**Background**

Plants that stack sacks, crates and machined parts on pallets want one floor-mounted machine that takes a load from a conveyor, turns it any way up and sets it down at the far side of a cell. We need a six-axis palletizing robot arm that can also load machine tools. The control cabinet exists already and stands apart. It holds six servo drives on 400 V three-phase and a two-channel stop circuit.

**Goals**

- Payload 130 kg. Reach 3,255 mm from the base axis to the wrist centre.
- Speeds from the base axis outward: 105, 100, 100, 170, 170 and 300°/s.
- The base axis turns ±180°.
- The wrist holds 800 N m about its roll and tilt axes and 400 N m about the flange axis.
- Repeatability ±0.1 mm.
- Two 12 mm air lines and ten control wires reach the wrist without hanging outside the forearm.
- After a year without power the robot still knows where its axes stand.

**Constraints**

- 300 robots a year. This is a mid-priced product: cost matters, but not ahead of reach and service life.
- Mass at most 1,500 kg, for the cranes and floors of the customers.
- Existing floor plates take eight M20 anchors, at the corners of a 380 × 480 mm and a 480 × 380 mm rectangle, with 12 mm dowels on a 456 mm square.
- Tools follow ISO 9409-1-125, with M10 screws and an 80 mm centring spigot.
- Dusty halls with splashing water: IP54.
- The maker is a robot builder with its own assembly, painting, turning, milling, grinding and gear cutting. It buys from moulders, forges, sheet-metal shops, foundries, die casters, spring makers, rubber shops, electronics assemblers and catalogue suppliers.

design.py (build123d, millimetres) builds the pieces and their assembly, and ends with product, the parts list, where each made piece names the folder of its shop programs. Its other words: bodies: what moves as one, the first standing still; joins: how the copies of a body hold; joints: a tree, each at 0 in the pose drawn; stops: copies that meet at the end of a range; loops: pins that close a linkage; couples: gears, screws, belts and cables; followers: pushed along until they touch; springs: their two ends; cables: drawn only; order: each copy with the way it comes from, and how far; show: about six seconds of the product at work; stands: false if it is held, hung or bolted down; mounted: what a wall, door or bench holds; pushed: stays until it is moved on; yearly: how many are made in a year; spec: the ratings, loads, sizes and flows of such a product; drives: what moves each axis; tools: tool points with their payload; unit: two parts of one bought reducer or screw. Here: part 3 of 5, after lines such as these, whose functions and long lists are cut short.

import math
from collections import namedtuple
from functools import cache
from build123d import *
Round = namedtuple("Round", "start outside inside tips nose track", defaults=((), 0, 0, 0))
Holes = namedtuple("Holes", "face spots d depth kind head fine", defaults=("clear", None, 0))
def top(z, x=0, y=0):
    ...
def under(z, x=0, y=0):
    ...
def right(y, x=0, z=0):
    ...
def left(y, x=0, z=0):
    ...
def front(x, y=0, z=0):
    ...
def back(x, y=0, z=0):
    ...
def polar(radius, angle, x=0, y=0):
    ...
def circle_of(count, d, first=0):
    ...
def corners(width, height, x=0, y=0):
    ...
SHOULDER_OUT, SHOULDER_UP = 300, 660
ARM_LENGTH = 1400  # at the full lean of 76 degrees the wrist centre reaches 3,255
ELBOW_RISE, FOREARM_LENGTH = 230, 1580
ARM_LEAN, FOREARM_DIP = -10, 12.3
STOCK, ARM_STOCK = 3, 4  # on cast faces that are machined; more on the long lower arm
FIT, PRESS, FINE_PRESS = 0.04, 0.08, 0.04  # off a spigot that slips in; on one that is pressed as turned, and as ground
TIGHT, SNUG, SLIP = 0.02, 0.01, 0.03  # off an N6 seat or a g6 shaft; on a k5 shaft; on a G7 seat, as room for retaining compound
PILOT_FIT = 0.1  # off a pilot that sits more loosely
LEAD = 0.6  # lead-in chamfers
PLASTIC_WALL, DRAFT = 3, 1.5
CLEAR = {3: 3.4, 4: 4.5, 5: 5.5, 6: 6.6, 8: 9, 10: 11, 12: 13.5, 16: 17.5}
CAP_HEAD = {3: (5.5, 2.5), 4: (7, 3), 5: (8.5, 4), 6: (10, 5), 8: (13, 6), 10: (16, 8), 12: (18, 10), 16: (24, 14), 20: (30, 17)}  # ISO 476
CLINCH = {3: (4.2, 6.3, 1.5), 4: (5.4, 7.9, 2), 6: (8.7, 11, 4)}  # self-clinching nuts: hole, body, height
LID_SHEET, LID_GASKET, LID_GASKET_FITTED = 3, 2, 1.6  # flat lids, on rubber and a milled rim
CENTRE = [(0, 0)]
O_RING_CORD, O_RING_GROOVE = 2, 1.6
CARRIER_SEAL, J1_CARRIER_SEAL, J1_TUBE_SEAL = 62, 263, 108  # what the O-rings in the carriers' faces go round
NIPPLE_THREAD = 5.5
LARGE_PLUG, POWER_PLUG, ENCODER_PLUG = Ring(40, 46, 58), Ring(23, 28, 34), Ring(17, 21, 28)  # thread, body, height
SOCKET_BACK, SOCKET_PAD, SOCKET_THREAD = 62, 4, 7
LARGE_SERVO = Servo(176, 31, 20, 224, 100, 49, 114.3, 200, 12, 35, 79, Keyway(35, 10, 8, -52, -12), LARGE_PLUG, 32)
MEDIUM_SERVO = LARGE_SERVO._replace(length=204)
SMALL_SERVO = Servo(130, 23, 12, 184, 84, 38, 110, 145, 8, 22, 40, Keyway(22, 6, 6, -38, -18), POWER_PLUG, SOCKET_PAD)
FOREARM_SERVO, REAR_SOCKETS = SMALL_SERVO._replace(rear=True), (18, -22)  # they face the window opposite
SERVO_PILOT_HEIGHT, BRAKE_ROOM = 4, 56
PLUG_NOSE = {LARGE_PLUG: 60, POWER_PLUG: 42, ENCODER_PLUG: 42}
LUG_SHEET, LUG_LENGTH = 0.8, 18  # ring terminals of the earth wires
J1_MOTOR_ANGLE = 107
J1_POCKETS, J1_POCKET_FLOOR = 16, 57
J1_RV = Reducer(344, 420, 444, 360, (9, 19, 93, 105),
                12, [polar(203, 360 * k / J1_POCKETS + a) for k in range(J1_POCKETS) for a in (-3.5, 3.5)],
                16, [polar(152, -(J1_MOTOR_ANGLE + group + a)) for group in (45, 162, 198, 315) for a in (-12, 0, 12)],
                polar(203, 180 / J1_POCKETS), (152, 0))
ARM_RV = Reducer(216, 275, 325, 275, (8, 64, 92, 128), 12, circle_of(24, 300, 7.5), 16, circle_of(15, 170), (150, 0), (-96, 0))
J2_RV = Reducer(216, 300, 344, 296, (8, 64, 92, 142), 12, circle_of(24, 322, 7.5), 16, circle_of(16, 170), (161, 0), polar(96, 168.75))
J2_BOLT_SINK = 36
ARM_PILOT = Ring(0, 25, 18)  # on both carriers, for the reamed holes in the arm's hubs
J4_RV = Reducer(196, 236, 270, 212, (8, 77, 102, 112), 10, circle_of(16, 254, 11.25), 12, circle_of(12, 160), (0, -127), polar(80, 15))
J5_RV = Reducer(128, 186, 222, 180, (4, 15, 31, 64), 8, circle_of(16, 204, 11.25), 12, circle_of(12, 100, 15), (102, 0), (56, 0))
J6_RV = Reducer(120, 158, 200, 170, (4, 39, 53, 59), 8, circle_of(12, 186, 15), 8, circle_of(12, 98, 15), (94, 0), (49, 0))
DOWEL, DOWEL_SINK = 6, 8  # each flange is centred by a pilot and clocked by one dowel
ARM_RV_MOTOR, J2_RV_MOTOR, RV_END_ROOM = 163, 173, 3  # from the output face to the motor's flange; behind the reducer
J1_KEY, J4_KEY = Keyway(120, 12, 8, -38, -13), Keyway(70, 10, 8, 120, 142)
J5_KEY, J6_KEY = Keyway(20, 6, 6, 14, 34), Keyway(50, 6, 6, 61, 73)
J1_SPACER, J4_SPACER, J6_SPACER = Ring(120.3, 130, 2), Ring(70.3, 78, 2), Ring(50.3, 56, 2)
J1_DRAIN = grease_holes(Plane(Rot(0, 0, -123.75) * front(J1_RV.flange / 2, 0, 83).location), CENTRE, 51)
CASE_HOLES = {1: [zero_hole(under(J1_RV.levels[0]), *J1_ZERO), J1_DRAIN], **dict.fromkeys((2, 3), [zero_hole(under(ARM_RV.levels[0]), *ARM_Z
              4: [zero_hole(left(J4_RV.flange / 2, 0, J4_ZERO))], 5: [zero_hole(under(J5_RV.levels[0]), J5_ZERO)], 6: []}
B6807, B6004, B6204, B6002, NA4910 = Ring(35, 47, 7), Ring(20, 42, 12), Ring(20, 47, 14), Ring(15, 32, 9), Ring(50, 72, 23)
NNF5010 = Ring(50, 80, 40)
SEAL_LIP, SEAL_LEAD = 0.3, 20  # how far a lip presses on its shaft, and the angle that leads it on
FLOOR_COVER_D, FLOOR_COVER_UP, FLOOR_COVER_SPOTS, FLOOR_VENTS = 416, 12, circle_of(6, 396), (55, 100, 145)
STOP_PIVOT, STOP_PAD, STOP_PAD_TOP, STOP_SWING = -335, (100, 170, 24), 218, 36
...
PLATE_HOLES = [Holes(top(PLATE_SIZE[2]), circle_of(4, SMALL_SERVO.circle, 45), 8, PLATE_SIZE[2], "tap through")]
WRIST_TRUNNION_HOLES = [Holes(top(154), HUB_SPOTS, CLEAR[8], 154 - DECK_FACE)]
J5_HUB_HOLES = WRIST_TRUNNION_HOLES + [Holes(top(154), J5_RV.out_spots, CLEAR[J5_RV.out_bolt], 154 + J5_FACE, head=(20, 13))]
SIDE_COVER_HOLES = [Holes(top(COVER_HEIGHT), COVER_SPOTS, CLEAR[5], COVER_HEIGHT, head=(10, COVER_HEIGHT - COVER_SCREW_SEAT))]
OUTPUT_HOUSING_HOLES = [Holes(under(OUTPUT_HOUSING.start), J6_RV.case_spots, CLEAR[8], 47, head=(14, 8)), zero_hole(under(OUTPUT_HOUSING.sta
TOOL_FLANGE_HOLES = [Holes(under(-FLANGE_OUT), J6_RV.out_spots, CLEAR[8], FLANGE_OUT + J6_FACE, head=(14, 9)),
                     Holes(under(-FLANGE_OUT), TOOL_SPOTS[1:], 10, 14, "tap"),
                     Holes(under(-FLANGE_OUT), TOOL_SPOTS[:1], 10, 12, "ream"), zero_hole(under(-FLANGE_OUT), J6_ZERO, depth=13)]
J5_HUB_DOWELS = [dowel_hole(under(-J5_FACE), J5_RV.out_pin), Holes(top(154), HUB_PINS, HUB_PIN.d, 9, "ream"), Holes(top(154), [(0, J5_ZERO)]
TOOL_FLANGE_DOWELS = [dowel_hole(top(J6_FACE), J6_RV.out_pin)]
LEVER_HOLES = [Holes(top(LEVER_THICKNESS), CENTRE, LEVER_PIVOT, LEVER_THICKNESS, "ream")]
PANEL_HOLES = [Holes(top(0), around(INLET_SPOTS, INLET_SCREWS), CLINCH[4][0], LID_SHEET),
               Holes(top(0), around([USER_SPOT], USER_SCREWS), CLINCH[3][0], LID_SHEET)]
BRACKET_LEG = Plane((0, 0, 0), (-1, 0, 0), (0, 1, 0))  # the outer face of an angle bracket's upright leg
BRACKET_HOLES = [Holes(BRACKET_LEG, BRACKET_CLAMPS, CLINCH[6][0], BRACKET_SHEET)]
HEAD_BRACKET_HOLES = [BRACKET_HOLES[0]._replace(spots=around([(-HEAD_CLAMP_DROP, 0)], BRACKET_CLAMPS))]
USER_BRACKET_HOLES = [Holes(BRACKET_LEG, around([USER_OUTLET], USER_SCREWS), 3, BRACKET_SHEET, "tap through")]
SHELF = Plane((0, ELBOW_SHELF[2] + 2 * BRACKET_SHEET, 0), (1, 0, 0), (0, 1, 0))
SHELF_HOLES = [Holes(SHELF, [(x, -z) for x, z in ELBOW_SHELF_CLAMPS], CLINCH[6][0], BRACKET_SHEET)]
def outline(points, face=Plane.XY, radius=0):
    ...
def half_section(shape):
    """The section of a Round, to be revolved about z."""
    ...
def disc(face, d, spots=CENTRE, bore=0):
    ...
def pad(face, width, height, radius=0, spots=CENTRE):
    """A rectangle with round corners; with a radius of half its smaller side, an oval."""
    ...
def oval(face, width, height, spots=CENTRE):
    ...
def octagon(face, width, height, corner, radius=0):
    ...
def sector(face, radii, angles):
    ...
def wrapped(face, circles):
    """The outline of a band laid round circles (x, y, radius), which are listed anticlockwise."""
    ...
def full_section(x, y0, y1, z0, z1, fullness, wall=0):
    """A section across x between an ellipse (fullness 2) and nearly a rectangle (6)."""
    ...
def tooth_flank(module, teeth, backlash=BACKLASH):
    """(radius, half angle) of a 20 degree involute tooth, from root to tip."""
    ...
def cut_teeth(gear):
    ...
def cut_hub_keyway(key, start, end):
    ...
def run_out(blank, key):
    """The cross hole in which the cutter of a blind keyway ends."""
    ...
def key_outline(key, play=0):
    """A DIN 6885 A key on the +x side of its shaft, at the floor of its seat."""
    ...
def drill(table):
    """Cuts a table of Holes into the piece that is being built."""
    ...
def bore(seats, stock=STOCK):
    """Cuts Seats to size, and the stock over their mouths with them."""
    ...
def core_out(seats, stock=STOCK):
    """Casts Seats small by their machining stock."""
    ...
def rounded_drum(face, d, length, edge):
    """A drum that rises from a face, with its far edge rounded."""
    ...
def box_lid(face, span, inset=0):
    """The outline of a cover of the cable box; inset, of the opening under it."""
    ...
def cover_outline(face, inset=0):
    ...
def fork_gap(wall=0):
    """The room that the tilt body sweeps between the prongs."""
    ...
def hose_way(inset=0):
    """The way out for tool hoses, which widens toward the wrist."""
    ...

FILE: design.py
@cache
def forearm_casting():
    with BuildPart() as room:
        loft([full_section(x, -w, w, -h, h, n, FOREARM_WALL) for x, w, h, n in FOREARM_ROWS])
        extrude(pad(front(ROOT_FACE + 20), 2 * (DECK_FACE - DECK), 400), FOREARM_LENGTH - CROTCH - ROOT_FACE + 14, mode=Mode.INTERSECT)
        add(fork_gap(FOREARM_WALL), mode=Mode.SUBTRACT)
        extrude(pad(OUTLET_PAD.offset(-OUTLET_WALL), *[size + 18 for size in OUTLET_RECESS[:2]], 20), 60, mode=Mode.SUBTRACT)
    with BuildPart() as rib:
        extrude(outline(FOREARM_RIB, right(5)), 10)
        fillet([e for e in rib.edges() if e.center().Z > 120 and e.length > 100], 4)
    with BuildPart() as forearm:
        loft([full_section(x, -w, w, -h, h, n) for x, w, h, n in FOREARM_ROWS])
        side_view = wrapped(right(RIM_FACE - 4), [(FOREARM_LENGTH, 0, PRONG_R), (700, 0, 200)])
        extrude(side_view, 2 * RIM_FACE - 8, dir=(0, -1, 0), mode=Mode.INTERSECT)
        for face in (right(-RIM_FACE - STOCK), left(RIM_FACE + STOCK)):
            loft([cover_outline(face.offset(-depth), inset) for depth, inset in ((0, 0), (36, 0), (80, 10))], ruled=True)
        for k in range(FOREARM_RIBS):
            add(rib.part.rotate(Axis.X, 360 * (k + 0.5) / FOREARM_RIBS))
        add(rounded_drum(front(ROOT_FACE - STOCK), 2 * NOSE_R + 2, ROOT_FLANGE + STOCK, 2))
        extrude(disc(front(ROOT_FACE - 5 - STOCK), ROOT_SPIGOT + 2 * STOCK), 10)
        add(fork_gap(), mode=Mode.SUBTRACT)
        add(room.part, mode=Mode.SUBTRACT)
        extrude(disc(front(ROOT_FACE - 20), 172), 50, mode=Mode.SUBTRACT)
        # The pad for the tool's outlets
        extrude(pad(OUTLET_PAD.offset(STOCK), *OUTLET_SIZE), -OUTLET_WALL)
        extrude(pad(OUTLET_PAD.offset(STOCK), *OUTLET_SIZE), 40, mode=Mode.SUBTRACT)
        extrude(pad(OUTLET_PAD.offset(STOCK), *OUTLET_WINDOW), -30, mode=Mode.SUBTRACT)
        # The belt rooms with their windows for the motors, and the way out for tool hoses
        for face in (right(-DECK_FACE - STOCK), left(DECK_FACE + STOCK)):
            extrude(cover_outline(face, RIM_WIDTH + STOCK), 30, dir=face.z_dir, mode=Mode.SUBTRACT)
            extrude(pad(face, *MOTOR_WINDOW, 12, [(FOREARM_LENGTH - span, 0) for span in (J5_BELT_SPAN, J6_BELT_SPAN)]), -40, mode=Mode.SUBTRACT)
        add(hose_way(), mode=Mode.SUBTRACT)
        extrude(pad(FOREARM_CLIP, 18, 78, 4, [(0, 30)]), -20)
        extrude(oval(FOREARM_CLIP, 40, 20, [(10, 0)]), RIM_FACE + 10, mode=Mode.SUBTRACT)
        core_out(FOREARM_SIDE_SEATS[0] + FOREARM_SIDE_SEATS[1])
    return forearm.part


def make_forearm():
    with BuildPart() as forearm:
        add(forearm_casting())
        for side, s in ((right, -1), (left, 1)):
            extrude(cover_outline(side(s * RIM_FACE), -2), 10, dir=(0, s, 0), mode=Mode.SUBTRACT)
            extrude(cover_outline(side(s * DECK_FACE), RIM_WIDTH), 30, dir=(0, s, 0), mode=Mode.SUBTRACT)
        extrude(disc(back(ROOT_FACE), 300, bore=ROOT_SPIGOT - PILOT_FIT), 10, mode=Mode.SUBTRACT)
        extrude(pad(OUTLET_PAD, *OUTLET_RECESS), 40, mode=Mode.SUBTRACT)
        bore(FOREARM_ROOT_SEATS + ROOT_SCREW_SEATS + FOREARM_SIDE_SEATS[0] + FOREARM_SIDE_SEATS[1])
        chamfer(forearm.edges().group_by(Axis.X)[0].sort_by(SortBy.LENGTH)[-1], LEAD)
        drill(FOREARM_HOLES)
    return forearm.part


@cache
def side_cover_casting():
    with BuildPart() as cover:
        extrude(cover_outline(top(-STOCK)), COVER_HEIGHT + STOCK, dir=(0, 0, 1), taper=4)
        fillet(cover.edges().group_by(Axis.Z)[-1], 18)
        with BuildPart(mode=Mode.SUBTRACT) as room:
            extrude(cover_outline(top(-STOCK), RIM_WIDTH), COVER_HEIGHT + STOCK - COVER_WALL, dir=(0, 0, 1), taper=3)
            fillet(room.edges().group_by(Axis.Z)[-1], 6)
    return cover.part


def make_cover_gasket():
    with BuildPart() as gasket:
        extrude(cover_outline(Plane.XY, 0.5), GASKET, dir=(0, 0, 1))
        extrude(cover_outline(Plane.XY, RIM_WIDTH - 0.5), GASKET, dir=(0, 0, 1), mode=Mode.SUBTRACT)
        extrude(disc(Plane.XY, CLEAR[5], COVER_SPOTS), GASKET, mode=Mode.SUBTRACT)
    return gasket.part


def make_side_cover():
    with BuildPart() as cover:
        add(side_cover_casting())
        split(bisect_by=Plane.XY)
        drill(SIDE_COVER_HOLES)
    return cover.part


@cache
def tilt_body_casting():
    with BuildPart() as body:
        add(rounded_drum(top(DRUM_FACE - STOCK), 2 * TILT_R, DRUM_TOP - DRUM_FACE + STOCK, 10))
        # The cheek that holds the J5 reducer, and its neck down to the drum
        case_y = J5_CASE_FACE.origin.Y
        add(rounded_drum(left(case_y - STOCK), 2 * TILT_R, CHEEK_INNER - case_y + STOCK, 4))
        extrude(outline([(-100, -40), (-72, -100), (-58, DRUM_TOP - 12), (58, DRUM_TOP - 12), (72, -100), (100, -40)], right(CHEEK_INNER)), CHEEK_INNER - case_y - 2)
        # The column for the mitre gears, and the hub of the support bearing
        add(rounded_drum(top(DRUM_TOP - 5, 0, J6_CENTRES), 2 * COLUMN_R, COLUMN_R + 8 - DRUM_TOP, 14))
        add(rounded_drum(right(SUPPORT_SPAN[1] + STOCK), 2 * SUPPORT_R, SUPPORT_SPAN[1] - SUPPORT_SPAN[0] + STOCK, 6))
        extrude(pad(top(DRUM_TOP - 8, 0, 81), 2 * COLUMN_R - 2, 42, 6), COLUMN_R + 8 - DRUM_TOP)
        add(rounded_drum(top(-100, 0, J6_CENTRES), COLUMN_BORE, 127, 8), mode=Mode.SUBTRACT)
        extrude(disc(left(J6_CENTRES), COLUMN_BORE - 2), 50, mode=Mode.SUBTRACT)
        core_out(TILT_RIGHT_SEATS + TILT_LEFT_SEATS + TILT_UNDER_SEATS)
    return body.part


def make_tilt_body():
    with BuildPart() as body:
        add(tilt_body_casting())
        bore(TILT_RIGHT_SEATS + TILT_LEFT_SEATS + TILT_UNDER_SEATS)
        drill(TILT_HOLES)
    return body.part


# ======== Turned and milled pieces


def turned(shape, holes=(), keyways=()):
    """A turned piece with its holes, and the seats for its keys."""
    with BuildPart() as piece:
        revolve(half_section(shape), Axis.Z)
        if holes:
            drill(holes)
        for key in keyways:
            extrude(key_outline(key), key.height, mode=Mode.SUBTRACT)
    return piece.part


def keyed_gear(blank, gear, key, start=None):
    """A spur gear with a keyway through its bore, or from start to its mouth."""
    with BuildPart() as wheel:
        revolve(half_section(blank), Axis.Z)
        cut_teeth(gear)
        cut_hub_keyway(key, blank.start if start is None else start, blank.outside[-1][1])
        if start is not None:
            drill([run_out(blank, key)])
    return wheel.part


def make_j1_centre_gear():
    return keyed_gear(J1_WHEEL_BLANK, J1_WHEEL, J1_KEY)


def make_j1_pinion():
    return keyed_gear(J1_PINION_BLANK, J1_PINION, LARGE_SERVO.key, LARGE_SERVO.key.start - 2)


def make_j4_centre_gear():
    return keyed_gear(J4_WHEEL_BLANK, J4_WHEEL, J4_KEY)


def make_j4_pinion_shaft():
    with BuildPart() as shaft:
        add(keyed_gear(J4_SHAFT, J4_PINION, SMALL_SERVO.key, SMALL_SERVO.key.start - 2))
        drill(set_screw_holes(J4_SHAFT.outside[-1][0] / 2, SMALL_SERVO.key, J4_SCREW_Z))
    return shaft.part


def make_j6_centre_gear():
    return keyed_gear(J6_WHEEL_BLANK, J6_WHEEL, J6_KEY)


def make_j6_pinion_shaft():
    with BuildPart() as shaft:
        add(turned(J6_SHAFT, keyways=[MITRE_KEY]))
        cut_teeth(J6_PINION)
    return shaft.part


def make_j5_input_shaft():
    return turned(J5_SHAFT, keyways=[J5_KEY, J5_PULLEY_KEY])


def make_j6_cross_shaft():
    return turned(CROSS_SHAFT, keyways=[MITRE_KEY, CROSS_PULLEY_KEY])


def make_j1_cable_tube():
    return turned(J1_TUBE, J1_TUBE_HOLES)


def make_j4_cable_tube():
    return turned(J4_TUBE, J4_TUBE_HOLES)


def make_j6_hose_tube():
    return turned(J6_TUBE)


def make_stop_pin():
    return turned(STOP_PIN)


def make_trunnion_pin():
    return turned(TRUNNION_PIN, TRUNNION_PIN_HOLES + TRUNNION_GREASE_WAY)


def make_trunnion_cap():
    return turned(TRUNNION_CAP, TRUNNION_CAP_HOLES)


def make_arm_pin():
    return turned(ARM_PIN, ARM_PIN_HOLES)


def make_pin_spacer():
    return turned(PIN_SPACER)


def make_balancer_rod():
    return turned(ROD, ROD_HOLES)


def make_balancer_piston():
    return turned(PISTON)


def make_rod_bush():
    return turned(ROD_BUSH)


def make_collar():
    return turned(COLLAR, COLLAR_HOLES)


def make_j5_hub():
    return turned(J5_HUB, J5_HUB_HOLES + J5_HUB_DOWELS)


def make_wrist_trunnion():
    return turned(WRIST_TRUNNION, WRIST_TRUNNION_HOLES)


def make_j6_quill():
    return turned(QUILL)


def make_output_housing():
    return turned(OUTPUT_HOUSING, OUTPUT_HOUSING_HOLES)


def make_tool_flange():
    return turned(TOOL_FLANGE, TOOL_FLANGE_HOLES + TOOL_FLANGE_DOWELS)


def cap_plate():
    """The eight-sided plate of the balancer's cap as it is cast, with its draft."""
    with BuildPart() as plate:
        extrude(octagon(under(CAP_FRONT + STOCK), CAP_SQUARE + 1, CAP_SQUARE + 1, CAP_CORNER, 16), CAP_THICKNESS + 2 * STOCK, taper=1.5)
    return plate.part


def make_balancer_cap():
    with BuildPart() as cap:
        add(cap_plate())
        extrude(disc(top(CAP.start), CAN_D - 10), CAN_MOUTH - CAP.start)
        revolve(half_section(CAP), Axis.Z, mode=Mode.INTERSECT)
        drill(CAP_HOLES + CAP_GREASE_WAY)
    return cap.part


def eye_outline():
    with BuildSketch(top(-EYE_WIDTH / 2)) as sketch:
        Circle(EYE_D / 2)
        Rectangle(EYE_SHANK, EYE_NECK, align=(Align.MAX, Align.CENTER))
        fillet(sketch.vertices().group_by(Axis.X)[1], 20)
    return sketch.sketch


def make_rod_eye():
    with BuildPart() as eye:
        extrude(eye_outline(), EYE_WIDTH)
        bore(EYE_SEATS)
        extrude(disc(top(NNF5010.width / 2), CIRCLIP.d), CIRCLIP_GROOVE, mode=Mode.SUBTRACT)
        drill(EYE_HOLES)
    return eye.part


def coil_spring(size):
    with BuildPart() as spring:
        extrude(disc(Plane.XY, size.d, bore=size.d - 2 * size.wire), size.fitted)
    return spring.part


def make_outer_spring():
    return coil_spring(OUTER_SPRING)


def make_middle_spring():
    return coil_spring(MIDDLE_SPRING)


def make_inner_spring():
    return coil_spring(INNER_SPRING)


# ======== Pieces cut from sheet and plate


def motor_plate_blank():
    with BuildSketch() as blank:
        add(octagon(Plane.XY, *PLATE_SIZE[:2], PLATE_CORNER, 5))
        Circle(SMALL_SERVO.pilot / 2 - 1, mode=Mode.SUBTRACT)
        with Locations(*PLATE_SPOTS):  # slots, to tension the belt
            SlotCenterToCenter(PLATE_SLIDE, CLEAR[8], mode=Mode.SUBTRACT)
    return blank.sketch


def make_motor_plate():
    with BuildPart() as plate:
        extrude(motor_plate_blank(), PLATE_SIZE[2])
        bore(PLATE_SEATS)
        drill(PLATE_HOLES)
    return plate.part


def stop_lever_blank():
    with BuildSketch() as blank:
        add(oval(top(0, LEVER_NOSE / 2), LEVER_NOSE + LEVER_WIDTH, LEVER_WIDTH))
        Circle(LEVER_HUB / 2)
        fillet([v for v in blank.vertices() if abs(v.X) < LEVER_HUB / 2 and abs(v.Y) < LEVER_WIDTH / 2 + 1], 10)
    return blank.sketch


def make_stop_lever():
    with BuildPart() as lever:
        extrude(stop_lever_blank(), LEVER_THICKNESS)
        drill(LEVER_HOLES)
    return lever.part


def make_floor_cover():
    with BuildPart() as cover:
        with BuildSketch():
            Circle(FLOOR_COVER_D / 2)
            with Locations(*FLOOR_COVER_SPOTS):
                Circle(CLEAR[6] / 2, mode=Mode.SUBTRACT)
            for radius in FLOOR_VENTS:
                with PolarLocations(radius, 4):
                    SlotOverall(radius + 20, 6, rotation=90, mode=Mode.SUBTRACT)
        extrude(amount=SHEET)
    return cover.part


def make_balancer_lid():
    with BuildPart() as lid:
        with BuildSketch():
            Circle(LID_D / 2)
            with Locations(*LID_SPOTS):
                Circle(CLEAR[5] / 2, mode=Mode.SUBTRACT)
        extrude(amount=BRACKET_SHEET)
    return lid.part


def make_buffer_plate():
    with BuildPart() as plate:
        extrude(pad(Plane.XY, *BUFFER_SIZE[:2], 4), BUFFER_PLATE)
        extrude(disc(Plane.XY, CLEAR[6], BUFFER_SCREWS), BUFFER_PLATE, mode=Mode.SUBTRACT)
    return plate.part


def make_mesh_shim():
    with BuildPart() as shim:
        extrude(disc(Plane.XY, HUB_FLANGE, bore=HUB_BORE + 1), MESH_SHIM)
        extrude(disc(Plane.XY, CLEAR[8], HUB_SPOTS), MESH_SHIM, mode=Mode.SUBTRACT)
    return shim.part


def flat_ring(size):
    with BuildPart() as ring:
        extrude(disc(Plane.XY, size.d, bore=size.bore), size.width)
    return ring.part


def make_j1_gear_spacer():
    return flat_ring(J1_SPACER)


def make_j4_gear_spacer():
    return flat_ring(J4_SPACER)


def make_j6_gear_spacer():
    return flat_ring(J6_SPACER)


def bent_leg(face, thickness, reach):
    """The section of a square bend, inside radius one thickness, and its leg: the bend's centre is the face's origin,
    the sheet comes along +x under it, and the leg rises to reach."""
    with BuildSketch(face) as section:
        add(sector(Plane.XY, (thickness, 2 * thickness), (-90, 0)))
        with Locations((thickness, 0)):
            Rectangle(thickness, reach, align=Align.MIN)
    return section.sketch


def flat_gasket(outside, inside, spots):
    with BuildPart() as gasket:
        extrude(outside, LID_GASKET)
        extrude(inside, LID_GASKET, mode=Mode.SUBTRACT)
        extrude(disc(Plane.XY, CLEAR[5], spots), LID_GASKET, mode=Mode.SUBTRACT)
    return gasket.part


def make_connector_gasket():
    return flat_gasket(box_lid(Plane.XY, CONNECTOR_SPAN), box_lid(Plane.XY, CONNECTOR_SPAN, BOX_LAND), PANEL_SPOTS)


def make_battery_gasket():
    return flat_gasket(box_lid(Plane.XY, BATTERY_SPAN), box_lid(Plane.XY, BATTERY_SPAN, BOX_LAND), BATTERY_COVER_SPOTS)


def make_junction_gasket():
    with BuildSketch() as opening:
        Rectangle(*[size - 2 * JUNCTION_LAND for size in JUNCTION_SIZE])
        add(junction_steps(Plane.XY, JUNCTION_LAND - 3), mode=Mode.SUBTRACT)
    return flat_gasket(pad(Plane.XY, *JUNCTION_SIZE, JUNCTION_CORNER), opening.sketch, JUNCTION_SPOTS)


def make_outlet_gasket():
    return flat_gasket(pad(Plane.XY, *OUTLET_SIZE), pad(Plane.XY, *OUTLET_WINDOW), OUTLET_SPOTS)


def make_outlet_plate():
    with BuildPart() as plate:
        extrude(pad(Plane.XY, *OUTLET_SIZE), LID_SHEET)
        for d, spots in ((CLEAR[5], OUTLET_SPOTS), (AIR_HOLE, TOOL_OUTLETS)):
            extrude(disc(Plane.XY, d, spots), LID_SHEET, mode=Mode.SUBTRACT)
    return plate.part


def make_battery_cover():
    with BuildPart() as cover:
        extrude(box_lid(Plane.XY, BATTERY_SPAN), LID_SHEET)
        extrude(disc(Plane.XY, CLEAR[5], BATTERY_COVER_SPOTS), LID_SHEET, mode=Mode.SUBTRACT)
    return cover.part


def panel_blank():
    with BuildSketch() as blank:
        add(box_lid(Plane.XY, CONNECTOR_SPAN))
        with Locations(*INLET_SPOTS):
            RectangleRounded(*INLET_WINDOW, 3, mode=Mode.SUBTRACT)
        for d, spots in ((CLEAR[5], PANEL_SPOTS), (SOCKET_HOLE, [USER_SPOT]), (AIR_HOLE, AIR_SPOTS)):
            with Locations(*spots):
                Circle(d / 2, mode=Mode.SUBTRACT)
    return blank.sketch


def make_connector_cover():
    with BuildPart() as cover:
        extrude(panel_blank(), -LID_SHEET)
        drill(PANEL_HOLES)
    return cover.part


def angle_bracket(reach, holes, longer=0):
    t = BRACKET_SHEET
    with BuildPart() as bracket:
        extrude(pad(top(0, longer / 2, -BRACKET_FOOT / 2 - t), BRACKET_WIDTH + longer, BRACKET_FOOT - 2 * t), t)
        extrude(bent_leg(front(longer / 2, -2 * t, 2 * t), t, reach - 2 * t), (BRACKET_WIDTH + longer) / 2, both=True)
        extrude(disc(Plane.XY, CLEAR[6], BRACKET_SCREWS), t, mode=Mode.SUBTRACT)
        drill(holes)
    return bracket.part


def make_conduit_bracket():
    return angle_bracket(BRACKET_REACH, BRACKET_HOLES)


def make_head_bracket():
    return angle_bracket(BRACKET_REACH, HEAD_BRACKET_HOLES, HEAD_CLAMP_DROP)


def make_socket_bracket():
    return angle_bracket(USER_BRACKET_REACH, USER_BRACKET_HOLES + [Holes(BRACKET_LEG, [USER_OUTLET], SOCKET_HOLE, BRACKET_SHEET)])


def make_union_bracket():
    width, foot, reach = UNION_BRACKET_SIZE
    with BuildPart() as bracket:
        extrude(pad(top(0, 0, -foot / 2 - SHEET), width, foot - 2 * SHEET), SHEET)
        extrude(bent_leg(front(0, -2 * SHEET, 2 * SHEET), SHEET, reach - 2 * SHEET), width / 2, both=True)
        extrude(disc(Plane.XY, CLEAR[4], UNION_BRACKET_SCREWS), SHEET, mode=Mode.SUBTRACT)
        drill([Holes(BRACKET_LEG, UNION_SPOTS, AIR_HOLE, SHEET)])
    return bracket.part


def make_elbow_bracket():
    x0, x1, bend, reach = ELBOW_SHELF
    with BuildPart() as bracket:
        extrude(outline(ELBOW_BRACKET_OUTLINE), BRACKET_SHEET)
        shelf = Plane(((x0 + x1) / 2, bend, -BRACKET_SHEET), (0, 1, 0), (-1, 0, 0))
        extrude(bent_leg(shelf, BRACKET_SHEET, reach - BRACKET_SHEET), (x1 - x0) / 2, both=True)
        extrude(disc(Plane.XY, CLEAR[6], ELBOW_BRACKET_HOLES), BRACKET_SHEET, mode=Mode.SUBTRACT)
        drill(SHELF_HOLES)
    return bracket.part


def cheek_guard_faces():
    """The floor, up to its bend, and the leg from there on."""
    rise = -DRUM_TOP - 2 * SHEET
    with BuildSketch() as floor:
        Circle(TILT_R - 10)
        add(pad(top(0, 0, CHEEK_GUARD_BEND - TILT_R), GUARD_WIDTH, 2 * TILT_R), mode=Mode.INTERSECT)
        add(oval(top(0, 0, -J6_CENTRES - 40), 2 * COLUMN_R + 4, 2 * COLUMN_R + 84), mode=Mode.SUBTRACT)
        add(pad(top(0, 0, -TILT_R), GUARD_WIDTH, 2 * (TILT_R - SUPPORT_SPAN[0] + 2)), mode=Mode.SUBTRACT)
        Circle(GUARD_HOSE_HOLE / 2, mode=Mode.SUBTRACT)
        add(disc(Plane.XY, CLEAR[4], [(-x, -y) for x, y in GUARD_SPOTS]), mode=Mode.SUBTRACT)
    with BuildSketch() as leg:
        add(disc(top(0, 0, rise), 2 * TILT_R - 6))
        Rectangle(GUARD_WIDTH, rise, align=(Align.CENTER, Align.MIN))
    return floor.sketch, leg.sketch


def column_guard_faces():
    with BuildSketch() as floor:
        add(pad(top(0, 0, -10), GUARD_WIDTH - 12, 54, 6))
        add(pad(Plane.XY, COLUMN_GUARD_WIDTH, 2 * COLUMN_GUARD_BEND))
        Circle(GUARD_HOSE_HOLE / 2, mode=Mode.SUBTRACT)
        add(disc(Plane.XY, CLEAR[4], GUARD_SPOTS), mode=Mode.SUBTRACT)
    with BuildSketch() as leg:
        RectangleRounded(COLUMN_GUARD_WIDTH, 2 * (COLUMN_R - DRUM_TOP), 10)
        split(bisect_by=left(0))
    return floor.sketch, leg.sketch


def guard(floor, leg, bend, width):
    """One side of the lining that tool hoses slide on, on their way through the tilt body."""
    with BuildPart() as piece:
        extrude(floor, SHEET)
        extrude(sector(front(0, bend, 2 * SHEET), (SHEET, 2 * SHEET), (-90, 0)), width / 2, both=True)
        extrude(right(bend + 2 * SHEET, 0, 2 * SHEET) * leg, SHEET)
    return piece.part


def make_cheek_guard():
    return guard(*cheek_guard_faces(), CHEEK_GUARD_BEND, GUARD_WIDTH)


def make_column_guard():
    return guard(*column_guard_faces(), COLUMN_GUARD_BEND, COLUMN_GUARD_WIDTH)


def make_battery_board():
    with BuildPart() as board:
        extrude(pad(Plane.XY, *BOARD_SIZE[:2]), BOARD_SIZE[2])
        extrude(disc(Plane.XY, 3.2, BOARD_SCREWS), BOARD_SIZE[2], mode=Mode.SUBTRACT)
    return board.part


# ======== Moulded pieces


def make_buffer():
    with BuildPart() as buffer:
        extrude(pad(Plane.XY, *BUFFER_SIZE[:2], 4), BUFFER_SIZE[2], taper=DRAFT)
        fillet(buffer.edges().group_by(Axis.Z)[-1], 2)
        extrude(disc(Plane.XY, BUFFER_SCREW_ROOM, BUFFER_SCREWS), BUFFER_SIZE[2], taper=-DRAFT / 2, mode=Mode.SUBTRACT)
    return buffer.part

def make_oval_cover():
    with BuildPart() as cover:
        extrude(oval(Plane.XY, *OVAL_SIZE[::-1]), PLASTIC_WALL)
        fillet(cover.edges().group_by(Axis.Z)[-1], 1.5)
        extrude(disc(Plane.XY, CLEAR[4], OVAL_SCREWS), PLASTIC_WALL, mode=Mode.SUBTRACT)
    return cover.part


def junction_steps(face, inset):
    """The corners, where the junction cover steps down to its screws."""
    return pad(face, 44 + 2 * inset, 44 + 2 * inset, 8 + inset, corners(*JUNCTION_SIZE))


def junction_form(inset=0):
    """The junction cover's outside; inset by its wall, the room in it."""
    length, height = JUNCTION_SIZE
    # The nose runs out over the collar
    with BuildPart() as nose:
        with BuildSketch(top(-NOSE_SINK, length / 2 - 8)) as quarter:
            Ellipse(JUNCTION_NOSE - 1.3 * inset, JUNCTION_DEPTH + NOSE_SINK - 6 - inset)
            Rectangle(JUNCTION_NOSE, height, align=Align.MIN, mode=Mode.INTERSECT)
        revolve(quarter.sketch, Axis((0, 0, -NOSE_SINK), (1, 0, 0)), 180)
        split(bisect_by=Plane.XY)
        if inset:
            split(bisect_by=Plane(front(length / 2 - 1).location * Rot(DRAFT, 0, 0)))
    with BuildPart() as form:
        extrude(pad(Plane.XY, length - 2 * inset, height - 2 * inset, JUNCTION_CORNER - inset), JUNCTION_DEPTH - inset, taper=DRAFT)
        fillet(form.edges().group_by(Axis.Z)[-1], 4.5 - inset)
        add(nose.part)
        extrude(junction_steps(under(JUNCTION_DEPTH), inset), JUNCTION_DEPTH - PLASTIC_WALL + inset, taper=DRAFT, mode=Mode.SUBTRACT)
    return form.part


def notch(face, d, depth=NOTCH_DEPTH):
    """A U round the face's origin that widens toward the cover's rim."""
    x, y = polar(d / 2, NOTCH_FLARE)
    foot = x + (y + depth) * math.tan(math.radians(NOTCH_FLARE))
    with BuildSketch(face) as sketch:
        with BuildLine():
            ThreePointArc((x, y), (0, d / 2), (-x, y))
            Polyline((-x, y), (-foot, -depth), (foot, -depth), (x, y))
        make_face()
    return sketch.sketch


def junction_room():
    """What the mould's core fills: the cover's inside, and its notches."""
    with BuildPart() as room:
        for d, faces in NOTCHES.items():
            for face in faces:
                extrude(notch(face, d + 2 * GROMMET_WALL, NOTCH_DEPTH + 2), PLASTIC_WALL + 1, both=True)
        add(junction_form(), mode=Mode.INTERSECT)
        add(junction_form(PLASTIC_WALL))
    return room.part


def make_junction_cover():
    with BuildPart() as cover:
        add(junction_form())
        add(junction_room(), mode=Mode.SUBTRACT)
        extrude(disc(Plane.XY, CLEAR[5], JUNCTION_SPOTS), PLASTIC_WALL, mode=Mode.SUBTRACT)
    return cover.part


def hose_guide_form():
    """The guide's outside: thin ribs centre it in the cast opening, and leave room for the adhesive."""
    with BuildPart() as form:
        for size, spot in (((1, 60), (-20, 0)), ((1, 60), (20, 0)), ((120, 1), (0, 0))):
            extrude(pad(HOSE_WAY_START, *size, spots=[spot]), HOSE_WAY_LENGTH, taper=-DRAFT / 2)
        add(hose_way(0.2), mode=Mode.INTERSECT)
        add(hose_way(GLUE_GAP))
    return form.part


def make_hose_guide():
    with BuildPart() as guide:
        add(hose_guide_form())
        with BuildPart(mode=Mode.SUBTRACT):
            add(hose_way(GLUE_GAP + PLASTIC_WALL))
            split(bisect_by=HOSE_WAY_START.offset(PLASTIC_WALL))
        add(fork_gap(), mode=Mode.SUBTRACT)
    return guide.part


# ======== Bought parts


@cache
def make_screw(d, length):
    head, key = CAP_HEAD[d]
    with BuildPart() as screw:
        revolve(outline([(0, -length), (d / 2, -length), (d / 2, 0), (head / 2, 0), (head / 2, 0.9 * d), (0.44 * head, d), (0, d)], Plane.XZ), Axis.Z)
        extrude(hexagon(top(d), key), -0.55 * d, mode=Mode.SUBTRACT)
    return screw.part


def hexagon(face, flats):
    with BuildSketch(face) as sketch:
        RegularPolygon(flats / 2, 6, major_radius=False)
    return sketch.sketch


def make_shoulder_screw():
    with BuildPart() as screw:
        revolve(half_section(Round(-27, [(20, 0), (LEVER_PIVOT - 0.05, LEVER_THICKNESS + 0.2), (36, LEVER_THICKNESS + 16)])), Axis.Z)
        extrude(hexagon(top(LEVER_THICKNESS + 16), 12), -10, mode=Mode.SUBTRACT)
    return screw.part


def make_grease_plug():
    with BuildPart() as plug:
        extrude(disc(Plane.XY, 10), -8)
        extrude(hexagon(Plane.XY, 5), -4, mode=Mode.SUBTRACT)
    return plug.part


def make_grease_nipple():
    with BuildPart() as nipple:
        revolve(half_section(Round(-NIPPLE_THREAD, [(6, 1), (4.5, 6), (6.5, 10)])), Axis.Z)
        extrude(hexagon(Plane.XY, 7), 3)
    return nipple.part


def make_sealing_cap():
    return turned(Round(-CAP_PLUG.width, [(CAP_PLUG.d, 0)], [(CAP_PLUG.d - 4, -2), (0, 0)]))


def make_shim_ring():
    with BuildPart() as ring:
        extrude(disc(Plane.XY, 28, bore=B6004.bore + 0.1), PULLEY_START - J5_HUB_END)
    return ring.part


def make_root_washer():
    return flat_ring(ROOT_WASHER)


def make_hub_pin():
    return turned(Round(0, [(HUB_PIN.d, HUB_PIN.width)]))


def make_thrust_washer():
    return turned(THRUST_WASHER)


def make_clinch_nut(d):
    hole, body, height = CLINCH[d]
    with BuildPart() as nut:
        extrude(disc(Plane.XY, body, bore=d), height)
        extrude(disc(Plane.XY, hole, bore=d), -0.9)
    return nut.part


def make_earth_lug():
    with BuildPart() as lug:
        extrude(oval(top(0, 4), LUG_LENGTH, 10), LUG_SHEET)
        extrude(disc(front(LUG_LENGTH, 0, 3.2), 6), -8)
        extrude(disc(Plane.XY, 5.3), LUG_SHEET, mode=Mode.SUBTRACT)
    return lug.part


def make_dowel():
    return turned(Round(0, [(DOWEL, 2 * DOWEL_SINK)]))


def make_set_screw():
    with BuildPart() as screw:
        revolve(half_section(Round(-SET_SCREW_LENGTH, [(SET_SCREW, 0)])), Axis.Z)
        extrude(hexagon(Plane.XY, SET_SCREW / 2), -3, mode=Mode.SUBTRACT)
    return screw.part


def make_circlip():
    with BuildPart() as clip:
        extrude(sector(Plane.XY, (CIRCLIP.bore / 2, CIRCLIP.d / 2), (15, 345)), CIRCLIP.width, dir=(0, 0, 1))
    return clip.part


def make_grommet(lead):
    neck = lead + 2 * GROMMET_WALL
    with BuildPart() as grommet:
        extrude(notch(top(-PLASTIC_WALL), neck), PLASTIC_WALL, dir=(0, 0, 1))
        for z in (0, -PLASTIC_WALL - GROMMET_WALL):
            extrude(notch(top(z), neck + 2 * GROMMET_LIP), GROMMET_WALL, dir=(0, 0, 1))
        extrude(disc(Plane.XY, lead), PLASTIC_WALL + GROMMET_WALL, both=True, mode=Mode.SUBTRACT)
    return grommet.part


def make_stop_dowel():
    return turned(Round(0, [(STOP_DOWEL + TIGHT, STOP_DOWEL_DEPTH + LEVER_THICKNESS)]))


def make_key(key):
    with BuildPart() as piece:
        extrude(oval(front(0), key.width, key.end - key.start), key.height)
    return piece.part


@cache
def make_inner_ring(bearing):
    return turned(Round(0, [((bearing.bore + bearing.d) / 2 - 0.1, bearing.width)], [(bearing.bore, bearing.width)]))


@cache
def make_outer_ring(bearing):
    return turned(Round(0, [(bearing.d, bearing.width)], [((bearing.bore + bearing.d) / 2 + 0.1, bearing.width)]))


def make_lip_seal(seal):
    r, rim, width = seal.bore / 2, seal.d / 2, seal.width
    with BuildPart() as piece:
        revolve(outline([(r + 0.6, 0), (rim, 0), (rim, width), (rim - 1.5, width), (rim - 1.5, 2), (r + 2.4, 2),
                         (r + 2.4, width - 1), (r - SEAL_LIP, width - 1), (r - SEAL_LIP, width - 2.5)], Plane.XZ), Axis.Z)
    return piece.part


def o_ring_bore(spigot):
    return round(spigot + 1.6)


def o_ring(inside):
    with BuildPart() as ring:
        Torus((inside + O_RING_CORD) / 2, O_RING_CORD / 2)
    return ring.part


def make_o_ring(spigot):
    return o_ring(o_ring_bore(spigot))


def make_radial_o_ring(seat):
    return o_ring(seat - 2 * O_RING_CORD)


def cut_o_ring_groove(face, spigot):
    d = o_ring_bore(spigot) + O_RING_CORD
    extrude(disc(face, d + 1.3 * O_RING_CORD, bore=d - 1.3 * O_RING_CORD), -O_RING_GROOVE, mode=Mode.SUBTRACT)


def make_reducer_case(n, pockets=0):
    rv = REDUCERS[n]
    body, flange, spigot, end = rv.levels
    with BuildPart() as case:
        revolve(half_section(Round(body, [(rv.body, flange), (rv.flange - PILOT_FIT, spigot), (rv.spigot - PILOT_FIT, end)], [(rv.carrier + 0.1, end)])), Axis.Z)
        if pockets:
            with BuildSketch(top(body)):
                with PolarLocations(rv.flange / 2, pockets):
                    RectangleRounded(70, 56, 10)
            extrude(amount=J1_POCKET_FLOOR - body, mode=Mode.SUBTRACT)
        cut_o_ring_groove(top(spigot), rv.spigot)
        drill([Holes(top(spigot), rv.case_spots, CLEAR[rv.case_bolt], spigot - flange), Holes(top(spigot), [rv.case_pin], DOWEL, DOWEL_SINK), *CASE_HOLES[n]])
    return case.part


def carrier_holes(rv):
    if rv is J2_RV:
        return [Holes(top(rv.levels[3]), rv.out_spots, CLEAR[rv.out_bolt], rv.levels[3], head=(26, J2_BOLT_SINK))]
    holes = [Holes(under(0), [(x, -y) for x, y in rv.out_spots], rv.out_bolt, 2 * rv.out_bolt, "tap")]
    return holes + [Holes(top(rv.levels[3]), J1_TUBE_SPOTS, 6, 12, "tap")] * (rv is J1_RV)


def make_reducer_carrier(rv, bores):
    dowel = Holes(under(0, *rv.out_pin), CENTRE, DOWEL, DOWEL_SINK)
    shape = Round(0, [(rv.carrier - PILOT_FIT, rv.levels[3])], bores)
    if rv in (J2_RV, ARM_RV):
        shape = Round(-ARM_PILOT.width, [(ARM_PILOT.d - FIT, 0), *shape.outside], bores)
    with BuildPart() as carrier:
        add(turned(shape, carrier_holes(rv) + [dowel]))
        if rv is J1_RV:
            cut_o_ring_groove(top(rv.levels[3]), J1_TUBE_SEAL)
            cut_o_ring_groove(under(0), J1_CARRIER_SEAL)
        elif rv not in (J2_RV, ARM_RV):
            cut_o_ring_groove(under(0), CARRIER_SEAL)
    return carrier.part


def make_input_sleeve(shape, key):
    """The input of a hollow reducer, with the key for its centre gear."""
    with BuildPart() as sleeve:
        revolve(half_section(shape), Axis.Z)
        extrude(key_outline(key), key.height)
    return sleeve.part


def make_input_gear(shape, key, start, end):
    """The input of a solid reducer, with the keyway for its shaft."""
    with BuildPart() as gear:
        revolve(half_section(shape), Axis.Z)
        cut_hub_keyway(key, start, end)
    return gear.part


def power_socket(servo):
    if servo.rear:
        return top(servo.length + servo.cap + SOCKET_PAD, REAR_SOCKETS[0])
    return Plane((servo.square / 2 + servo.box, 0, servo.length - SOCKET_BACK), (0, 0, 1), (1, 0, 0))


def encoder_socket(servo):
    if servo.rear:
        return top(servo.length + servo.cap + SOCKET_PAD, REAR_SOCKETS[1])
    return Plane((servo.cap_d / 2 + SOCKET_PAD, 0, servo.length + servo.cap / 2 - 2), (0, 0, 1), (1, 0, 0))


def add_socket(face, plug, square, depth):
    extrude(pad(face, square, square, 3), -depth)
    extrude(disc(face, plug.bore), SOCKET_THREAD)


def make_motor_stator(servo):
    square, arm = servo.square, servo.square - 2 * servo.notch
    with BuildPart() as stator:
        extrude(octagon(Plane.XY, square, square, square / 16), servo.plate)
        with BuildSketch():
            RectangleRounded(square, arm, 5)
            RectangleRounded(arm, square, 5)
        extrude(amount=servo.length)
        for z in (servo.plate + 14, servo.length - BRAKE_ROOM - 30):  # the seams of the end shields
            with BuildSketch(top(z)):
                Rectangle(square + 2, square + 2)
                Rectangle(square - 2, square - 2, mode=Mode.SUBTRACT)
            extrude(amount=1.5, mode=Mode.SUBTRACT)
        extrude(disc(Plane.XY, servo.pilot - FIT), -SERVO_PILOT_HEIGHT)
        if not servo.rear:
            add_socket(power_socket(servo), servo.plug, servo.plug.d + 12, servo.box)
        extrude(disc(top(-SERVO_PILOT_HEIGHT), servo.shaft + 5.1), servo.length + SERVO_PILOT_HEIGHT, mode=Mode.SUBTRACT)
        extrude(disc(top(servo.plate + 8), square / 2 + 2), servo.length, mode=Mode.SUBTRACT)
        extrude(disc(top(servo.length - BRAKE_ROOM), servo.cap_d - 6), BRAKE_ROOM, mode=Mode.SUBTRACT)
        cut_o_ring_groove(under(0), servo.pilot)
        drill([Holes(under(0), circle_of(4, servo.circle, 45), CLEAR[servo.bolt], servo.plate)])
    return stator.part


def shaft_end_holes(servo):
    return [Holes(under(-servo.reach), CENTRE, 10, 22, "tap")] * (servo.shaft > 30)


def make_motor_rotor(servo):
    steps = [(servo.shaft - TIGHT, -7), (servo.shaft + 5, servo.plate + 9), (servo.square / 2, servo.length - BRAKE_ROOM - 6), (servo.shaft, servo.length + 12)]
    with BuildPart() as rotor:
        add(turned(Round(-servo.reach, steps), shaft_end_holes(servo)))
        extrude(key_outline(servo.key), servo.key.height)
    return rotor.part


def make_motor_brake(servo):
    return turned(Round(servo.length - BRAKE_ROOM, [(servo.cap_d - 6, servo.length - 2)], [(servo.shaft + 0.4, servo.length - 2)]))


def make_motor_encoder(servo):
    with BuildPart() as encoder:
        add(rounded_drum(top(servo.length), servo.cap_d, servo.cap, 6))
        add_socket(encoder_socket(servo), ENCODER_PLUG, 24, SOCKET_PAD + 4)
        if servo.rear:
            add_socket(power_socket(servo), servo.plug, servo.plug.d, SOCKET_PAD)
        extrude(disc(top(servo.length), servo.shaft + 0.1), 13, mode=Mode.SUBTRACT)
    return encoder.part


def plug_nose(plug):
    return front(PLUG_NOSE[plug], 0, plug.width - plug.d / 2)


def make_angle_plug(plug):
    with BuildPart() as piece:
        add(rounded_drum(Plane.XY, plug.d, plug.width, 2))
        extrude(disc(plug_nose(plug), plug.d - 6), -PLUG_NOSE[plug])
        extrude(hexagon(plug_nose(plug), plug.d - 5), -10)
        extrude(disc(Plane.XY, plug.bore), SOCKET_THREAD + 1, mode=Mode.SUBTRACT)
    return piece.part


def pulley_radius(teeth):
    return teeth * BELT_PITCH / math.tau - 0.69


def set_screw_holes(radius, key, z):
    return [Holes(back(-radius, 0, z), CENTRE, SET_SCREW, radius - key.shaft / 2 + 1, "tap through")]


def pulley_holes(teeth, key):
    return set_screw_holes(pulley_radius(teeth), key, PULLEY_WIDTH / 2)


def make_pulley(teeth, key, flange):
    """The two pulleys of a belt have one flange each, on opposite sides, so that it slides on."""
    d = 2 * pulley_radius(teeth)
    with BuildPart() as pulley:
        extrude(disc(Plane.XY, d), PULLEY_WIDTH)
        extrude(disc(Plane.XY, 5.2, circle_of(teeth, d - 1.6)), PULLEY_WIDTH, mode=Mode.SUBTRACT)
        extrude(disc(top(flange), d + 7), PULLEY_FLANGE)
        extrude(disc(Plane.XY, key.shaft + FIT), PULLEY_WIDTH, mode=Mode.SUBTRACT)
        cut_hub_keyway(key, 0, PULLEY_WIDTH)
        drill(pulley_holes(teeth, key))
    return pulley.part


def make_belt(teeth, span):
    # Only its back is drawn, without the teeth
    with BuildPart() as belt:
        for back_of_belt, mode in ((BELT_BACK, Mode.ADD), (0, Mode.SUBTRACT)):
            wheels = [(0, 0, pulley_radius(teeth) + back_of_belt), (-span, 0, pulley_radius(SMALL_PULLEY) + back_of_belt)]
            extrude(wrapped(top((PULLEY_WIDTH - BELT_WIDTH) / 2), wheels), BELT_WIDTH, dir=(0, 0, 1), mode=mode)
    return belt.part


def make_mitre_gear():
    """The cones' apex is the origin, and a tooth lies on +x."""
    cone = MITRE_MODULE * MITRE_TEETH / math.sqrt(2)
    small = 1 - MITRE_FACE / cone

    def on_back_cone(height, size=1):
        return (size * (cone + height) / math.sqrt(2), size * (height - cone) / math.sqrt(2))

    teeth = MITRE_TEETH * math.sqrt(2)
    side = [polar(r, 180 / teeth - a, -cone) for r, a in tooth_flank(MITRE_MODULE, teeth)] + [(MITRE_MODULE + 1, MITRE_MODULE * 1.5)]
    gap = side + [(u, -v) for u, v in side[::-1]]
    with BuildPart() as space:
        loft([outline([(u * size, v * size) for u, v in gap], Plane(Vector(1, 0, -1) * on_back_cone(0, size)[0], (1, 0, 1), (1, 0, -1)))
              for size in (small - 0.05, 1.05)])
    heel, toe, bore_r = on_back_cone(-4), on_back_cone(-4, small), (MITRE_KEY.shaft + FIT) / 2
    with BuildPart() as gear:
        revolve(outline([(bore_r, -MITRE_BACK), (11, -MITRE_BACK), (MITRE_HUB / 2, 2 - MITRE_BACK), (MITRE_HUB / 2, heel[1]), heel,
                         on_back_cone(MITRE_MODULE), on_back_cone(MITRE_MODULE, small), toe, (bore_r, toe[1])], Plane.XZ), Axis.Z)
        with PolarLocations(0, MITRE_TEETH, 180 / MITRE_TEETH):
            add(space.part, mode=Mode.SUBTRACT)
        cut_hub_keyway(MITRE_KEY, -MITRE_BACK, 0)
        drill(set_screw_holes(MITRE_HUB / 2, MITRE_KEY, MITRE_SCREW_Z))
    return gear.part


def make_conduit_clamp():
    spots = [(-CONDUIT_PITCH / 2, CLAMP_RISE), (CONDUIT_PITCH / 2, CLAMP_RISE)]
    with BuildPart() as clamp:
        extrude(disc(front(0), 2 * CLAMP_RISE - 1, spots), CLAMP_WIDTH / 2, both=True)
        extrude(pad(Plane.XY, CLAMP_WIDTH, 30), CLAMP_BRIDGE)
        extrude(disc(front(0), CONDUIT, spots), CLAMP_WIDTH, both=True, mode=Mode.SUBTRACT)
        extrude(disc(Plane.XY, CLEAR[6]), CLAMP_BRIDGE, mode=Mode.SUBTRACT)
    return clamp.part


def make_hose_ring():
    with BuildPart() as ring:
        extrude(sector(front(0, 0, HOSE_RING.d / 2 + 3), (HOSE_RING.bore / 2, HOSE_RING.d / 2), (110, 430)), HOSE_RING.width / 2, both=True)
        extrude(pad(Plane.XY, CLAMP_WIDTH, 16), HOSE_RING_FOOT + 1)
        drill([Holes(top(HOSE_RING_FOOT + 3), CENTRE, CLEAR[6], HOSE_RING_FOOT + 3, head=(11, 3))])
    return ring.part


def clip_loop(bundle):
    return front(0, bundle / 2 + CLIP_TAB, bundle / 2 + CLIP_BAND)


def make_clip(bundle):
    reach = bundle / 2 + CLIP_TAB
    with BuildPart() as clip:
        extrude(disc(clip_loop(bundle), bundle + 2 * CLIP_BAND, bore=bundle), CLIP_WIDTH / 2, both=True)
        extrude(pad(top(0, 0, reach / 2 - 5), CLIP_WIDTH, reach + 6), CLIP_FOOT)
        extrude(disc(Plane.XY, CLEAR[6]), CLIP_FOOT, mode=Mode.SUBTRACT)
    return clip.part


def make_entry_frame():
    with BuildPart() as frame:
        extrude(pad(Plane.XY, *ENTRY_SIZE[:2], 6), ENTRY_SIZE[2])
        drill([Holes(top(ENTRY_SIZE[2]), ENTRY_SCREWS, CLEAR[6], ENTRY_SIZE[2]),
               *[Holes(top(ENTRY_SIZE[2]), [(ENTRY.origin.Y - y, z - ENTRY.origin.Z)], d, ENTRY_SIZE[2]) for d, y, z in ENTRY_CABLES]])
    return frame.part


def make_tool_socket():
    return turned(Round(-AIR_DEPTH, [(AIR_THREAD, 0), (24, 4), (17, 16)], [(0, 6), (13, 16)]))


def make_base_connector():
    with BuildPart() as housing:
        extrude(pad(Plane.XY, 43, 113, 4), 5)
        extrude(pad(Plane.XY, 40, 90, 5), 29)
        extrude(pad(top(12), 54, 70, 3), 10)  # the locking lever
        extrude(pad(top(29), 34, 84, 3), -14, mode=Mode.SUBTRACT)
        extrude(pad(Plane.XY, INLET_WINDOW[0] - 1, INLET_WINDOW[1] - 2, 3), -INLET_DEPTH)
        extrude(disc(Plane.XY, CLEAR[4], INLET_SCREWS), 5, mode=Mode.SUBTRACT)
    return housing.part


def make_user_socket():
    with BuildPart() as socket:
        extrude(pad(Plane.XY, 34, 34, 4), 3)
        extrude(disc(top(3), 26, bore=21), 18)
        extrude(disc(Plane.XY, SOCKET_HOLE - 1), -10)
        extrude(disc(Plane.XY, CLEAR[3], USER_SCREWS), 3, mode=Mode.SUBTRACT)
    return socket.part


def make_air_coupling():
    with BuildPart() as coupling:
        extrude(hexagon(Plane.XY, 24), 7)
        extrude(disc(top(-AIR_DEPTH), AIR_THREAD), AIR_DEPTH + 16)
        extrude(disc(top(-AIR_DEPTH), 12), AIR_DEPTH + 16, mode=Mode.SUBTRACT)
    return coupling.part


def make_coupling_nut():
    with BuildPart() as nut:
        extrude(hexagon(Plane.XY, 24), 5)
        extrude(disc(Plane.XY, AIR_THREAD), 5, mode=Mode.SUBTRACT)
    return nut.part


def make_cable_gland():
    with BuildPart() as gland:
        revolve(half_section(Round(-8, [(GLAND_THREAD, 1), (14, GLAND_HEIGHT)])), Axis.Z)
        extrude(hexagon(Plane.XY, 15), 4)
        extrude(disc(top(-8), 5), GLAND_HEIGHT + 8, mode=Mode.SUBTRACT)
    return gland.part


def eared_box(size, screws, d):
    with BuildPart() as box:
        extrude(pad(Plane.XY, *size[:2], 4), size[2])
        extrude(oval(Plane.XY, 2 * screws[1][0] + 12, 2 * screws[1][1] + 12), 4)
        extrude(disc(Plane.XY, CLEAR[d], screws), 4, mode=Mode.SUBTRACT)
    return box.part


def make_battery_pack():
    return eared_box(BATTERY_SIZE, BATTERY_SCREWS, 3)


def make_connector_block():
    return eared_box(BLOCK_SIZE, BLOCK_SCREWS, 4)


# ======== Where the links and their parts stand


def on(frame, face, lift=0, turn=0):
    return frame * face.location * Pos(0, 0, lift) * Rot(0, 0, turn)


def spread(places, spots):
    return [place * Pos(*spot) for place in (places if isinstance(places, list) else [places]) for spot in spots]


def behind(places, sheet):
    return [on(place, under(-sheet)) for place in places]


def key_place(shaft, key):
    return shaft * Pos(key.shaft / 2 - key.height * 0.6, 0, (key.start + key.end) / 2)


FLOOR = Location((0, 0, 0), (0, 0, -90))
ARM = FLOOR * Pos(SHOULDER_OUT, 0, SHOULDER_UP) * Rot(0, ARM_LEAN, 0)
ELBOW = ARM * Pos(0, 0, ARM_LENGTH) * Rot(0, FOREARM_DIP - ARM_LEAN, 0)
FOREARM = ELBOW * Pos(0, 0, ELBOW_RISE)
WRIST = FOREARM * Pos(FOREARM_LENGTH, 0, 0)
TILT = WRIST * Rot(0, -FOREARM_DIP, 0)
BALANCER = FLOOR * Pos(TRUNNION_X, BALANCER_Y, TRUNNION_Z) * Rot(0, 90 - BALANCER_RISE, 0)
EYE = on(BALANCER, right(0, 0, EYE_AT), turn=90)
TRUNNIONS = [on(BALANCER, right(0)), on(BALANCER, left(0))]
ALONG_J4, WRIST_RIGHT, WRIST_LEFT = on(FOREARM, front(0)), on(WRIST, right(0)), on(WRIST, left(0))
PANEL_OUT, JUNCTION_BOX, LEVER = on(FLOOR, PANEL), on(ELBOW, JUNCTION), on(FLOOR, top(STOP_PAD_TOP, STOP_PIVOT))
BOARD, BATTERY = spread(on(FLOOR, BATTERY_SEAT), [BOARD_SPOT, BATTERY_SPOT])
GLAND = on(FLOOR, BATTERY_FLOOR) * Pos(*GLAND_SPOT)

REDUCERS = {1: J1_RV, 2: J2_RV, 3: ARM_RV, 4: J4_RV, 5: J5_RV, 6: J6_RV}
REDUCER = {1: on(FLOOR, under(J1_FACE)), 2: on(FLOOR, left(J2_FACE, SHOULDER_OUT, SHOULDER_UP)), 3: on(ELBOW, left(J3_FACE)),
           4: on(FOREARM, back(J4_FACE)), 5: on(TILT, left(J5_FACE)), 6: on(TILT, top(J6_FACE))}
REDUCER_SEAL = {n: REDUCER[n] * Pos(0, 0, rv.levels[2] - O_RING_GROOVE / 2) for n, rv in REDUCERS.items()}
SLEEVE = {1: REDUCER[1] * Rot(0, 0, -J1_MOTOR_ANGLE), 4: REDUCER[4] * Rot(0, 0, -90), 6: REDUCER[6] * Rot(0, 0, 90)}
J5_INPUT = on(WRIST, left(J5_FACE))
INPUT_GEAR = {2: on(REDUCER[2], top(J2_RV_MOTOR - ARM_RV_MOTOR)), 3: REDUCER[3]}
J6_UPRIGHT, J6_CROSS = on(TILT, top(0, 0, J6_CENTRES), turn=45), on(TILT, right(J6_CENTRES), turn=-90)
SERVOS = {1: LARGE_SERVO, 2: LARGE_SERVO, 3: MEDIUM_SERVO, 4: SMALL_SERVO, 5: FOREARM_SERVO, 6: FOREARM_SERVO}
ROTOR = {1: on(FLOOR, J1_MOTOR_PAD), 2: on(FLOOR, J2_MOTOR_PAD), 3: on(ELBOW, J3_MOTOR_PAD), 4: on(ELBOW, J4_MOTOR_PAD, turn=-90),
         5: on(WRIST, left(-DECK_FACE, -J5_BELT_SPAN)), 6: on(WRIST, right(DECK_FACE, -J6_BELT_SPAN))}
MOTOR = {n: ROTOR[n] * Rot(0, 0, turn) for n, turn in zip(ROTOR, (90, 90, 0, -90, 0, 0))}
POWER_PLUGS = {n: on(MOTOR[n], power_socket(SERVOS[n]), turn=turn) for n, turn in zip(MOTOR, (180, -60, -90, 180, -90, 90))}
ENCODER_PLUGS = {n: on(MOTOR[n], encoder_socket(SERVOS[n]), turn=turn) for n, turn in zip(MOTOR, (-90, -90, 90, 90, -90, 90))}
MOTOR_PLATES = [on(ROTOR[n], under(0)) for n in (5, 6)]
BUFFERS = [on(FLOOR, face) for face in J2_BUFFERS] + [on(ARM, face) for face in J3_BUFFERS]
BRACKETS = [on(FLOOR, TURRET_BRACKET)] + [on(ARM, face, HUB_COVER_HEIGHT) * Pos(HUB_BRACKET_DROP, 0) for face in HUB_COVERS]
CLAMP_RAILS = [*BRACKETS[:2], BRACKETS[2] * Pos(HEAD_CLAMP_DROP, 0)]
CLAMPS = spread([on(rail, BRACKET_LEG) for rail in CLAMP_RAILS], BRACKET_CLAMPS)
CLAMPS += [place * Rot(0, 0, 90) for place in spread(on(on(ELBOW, ELBOW_BRACKET), SHELF), SHELF_HOLES[0].spots)]
USER_SOCKETS = [PANEL_OUT * Pos(*USER_SPOT), on(on(ELBOW, USER_BRACKET), BRACKET_LEG) * Pos(*USER_OUTLET)]
JUNCTION_LID, UNION_STAND, OUTLET_PLATE = on(JUNCTION_BOX, top(LID_GASKET_FITTED)), on(JUNCTION_BOX, UNION_BRACKET), on(FOREARM, OUTLET_PAD, LID_GASKET_FITTED)
*WRIST_COUPLINGS, TOOL_SOCKET = spread(on(OUTLET_PLATE, top(LID_SHEET)), TOOL_OUTLETS)
AIR_COUPLINGS = spread(PANEL_OUT, AIR_SPOTS) + spread(on(UNION_STAND, BRACKET_LEG), UNION_SPOTS) + WRIST_COUPLINGS
COUPLING_NUTS = behind(AIR_COUPLINGS[:2], LID_SHEET) + behind(AIR_COUPLINGS[2:4], SHEET) + behind([*WRIST_COUPLINGS, TOOL_SOCKET], LID_SHEET)
CLIPS = {"turret": on(FLOOR, TURRET_CLIP), "elbow": on(ELBOW, ELBOW_CLIP), "forearm": on(FOREARM, FOREARM_CLIP)}
NEEDLE_BEARINGS = [place * Pos(0, 0, NEEDLE_START) for place in TRUNNIONS]
ROD_BUSHES = [on(BALANCER, face, -ROD_BUSH.outside[0][1]) for face in (top(CAP_FRONT), under(CAP.start))]
NIPPLES = [*[on(place, TRUNNION_NIPPLE) for place in TRUNNIONS], on(BALANCER, CAP_NIPPLE), on(EYE, EYE_NIPPLE)]
SMALL_BEARINGS = [on(J6_UPRIGHT, top(J6_DECK)), *[on(shaft, top(-MITRE_BACK - B6002.width)) for shaft in (J6_UPRIGHT, J6_CROSS)]]
FOREARM_RIMS = [on(FOREARM, right(-RIM_FACE)), on(FOREARM, left(RIM_FACE))]
SIDE_COVERS = [on(rim, top(GASKET_FITTED)) for rim in FOREARM_RIMS]
SMALL_PULLEYS = [on(plate, top(PULLEY_START - DECK_FACE)) for plate in MOTOR_PLATES] + [on(J6_CROSS, top(CROSS_SHAFT.start))]
J5_PULLEY = on(WRIST_RIGHT, top(PULLEY_START))
SET_SCREWS = [on(hub, back(-shaft / 2 - SET_SCREW_LENGTH, 0, z)) for hubs, shaft, z in (
    (SMALL_PULLEYS[:2], SMALL_SERVO.shaft - TIGHT, PULLEY_WIDTH / 2), (SMALL_PULLEYS[2:], CROSS_PULLEY_KEY.shaft + SNUG, PULLEY_WIDTH / 2),
    ([J5_PULLEY], J5_PULLEY_KEY.shaft + SNUG, PULLEY_WIDTH / 2), ([J6_UPRIGHT, J6_CROSS], MITRE_KEY.shaft + SNUG, MITRE_SCREW_Z),
    ([ROTOR[4]], SMALL_SERVO.shaft - TIGHT, J4_SCREW_Z)) for hub in hubs]
CARRIER = {**REDUCER, 2: on(ARM, left(J2_FACE)), 3: on(ARM, left(J3_FACE, 0, ARM_LENGTH)), 5: J5_INPUT}
DOWELS = [*[on(REDUCER[n], top(rv.levels[2] - DOWEL_SINK, *rv.case_pin)) for n, rv in REDUCERS.items()],
          *[on(CARRIER[n], top(-DOWEL_SINK, *rv.out_pin)) for n, rv in REDUCERS.items()], on(ALONG_J4, top(ROOT_FACE - DOWEL_SINK, *ROOT_PIN))]
GROMMETS = {d: [on(JUNCTION_LID, face) for face in faces] for d, faces in NOTCHES.items()}
EARTH_LUGS = [on(FLOOR, BASE_EARTH, turn=90), JUNCTION_BOX * Pos(*ELBOW_EARTH)]
OVAL_COVERS = [on(ARM, left(y, x, z)) for x, z, y in OVAL_SPOTS]

GREASE_PLUGS = [place for frame, holes in zip([FLOOR] * 2 + [ELBOW] * 3 + [TILT] * 5 + [REDUCER[1], ELBOW],
                                              GREASE_HOLES + J4_GREASE_HOLES + WRIST_GREASE_HOLES + MITRE_GREASE_HOLES + [J1_DRAIN, J4_ACCESS])
                for place in spread(on(frame, holes.face, -1), holes.spots)]
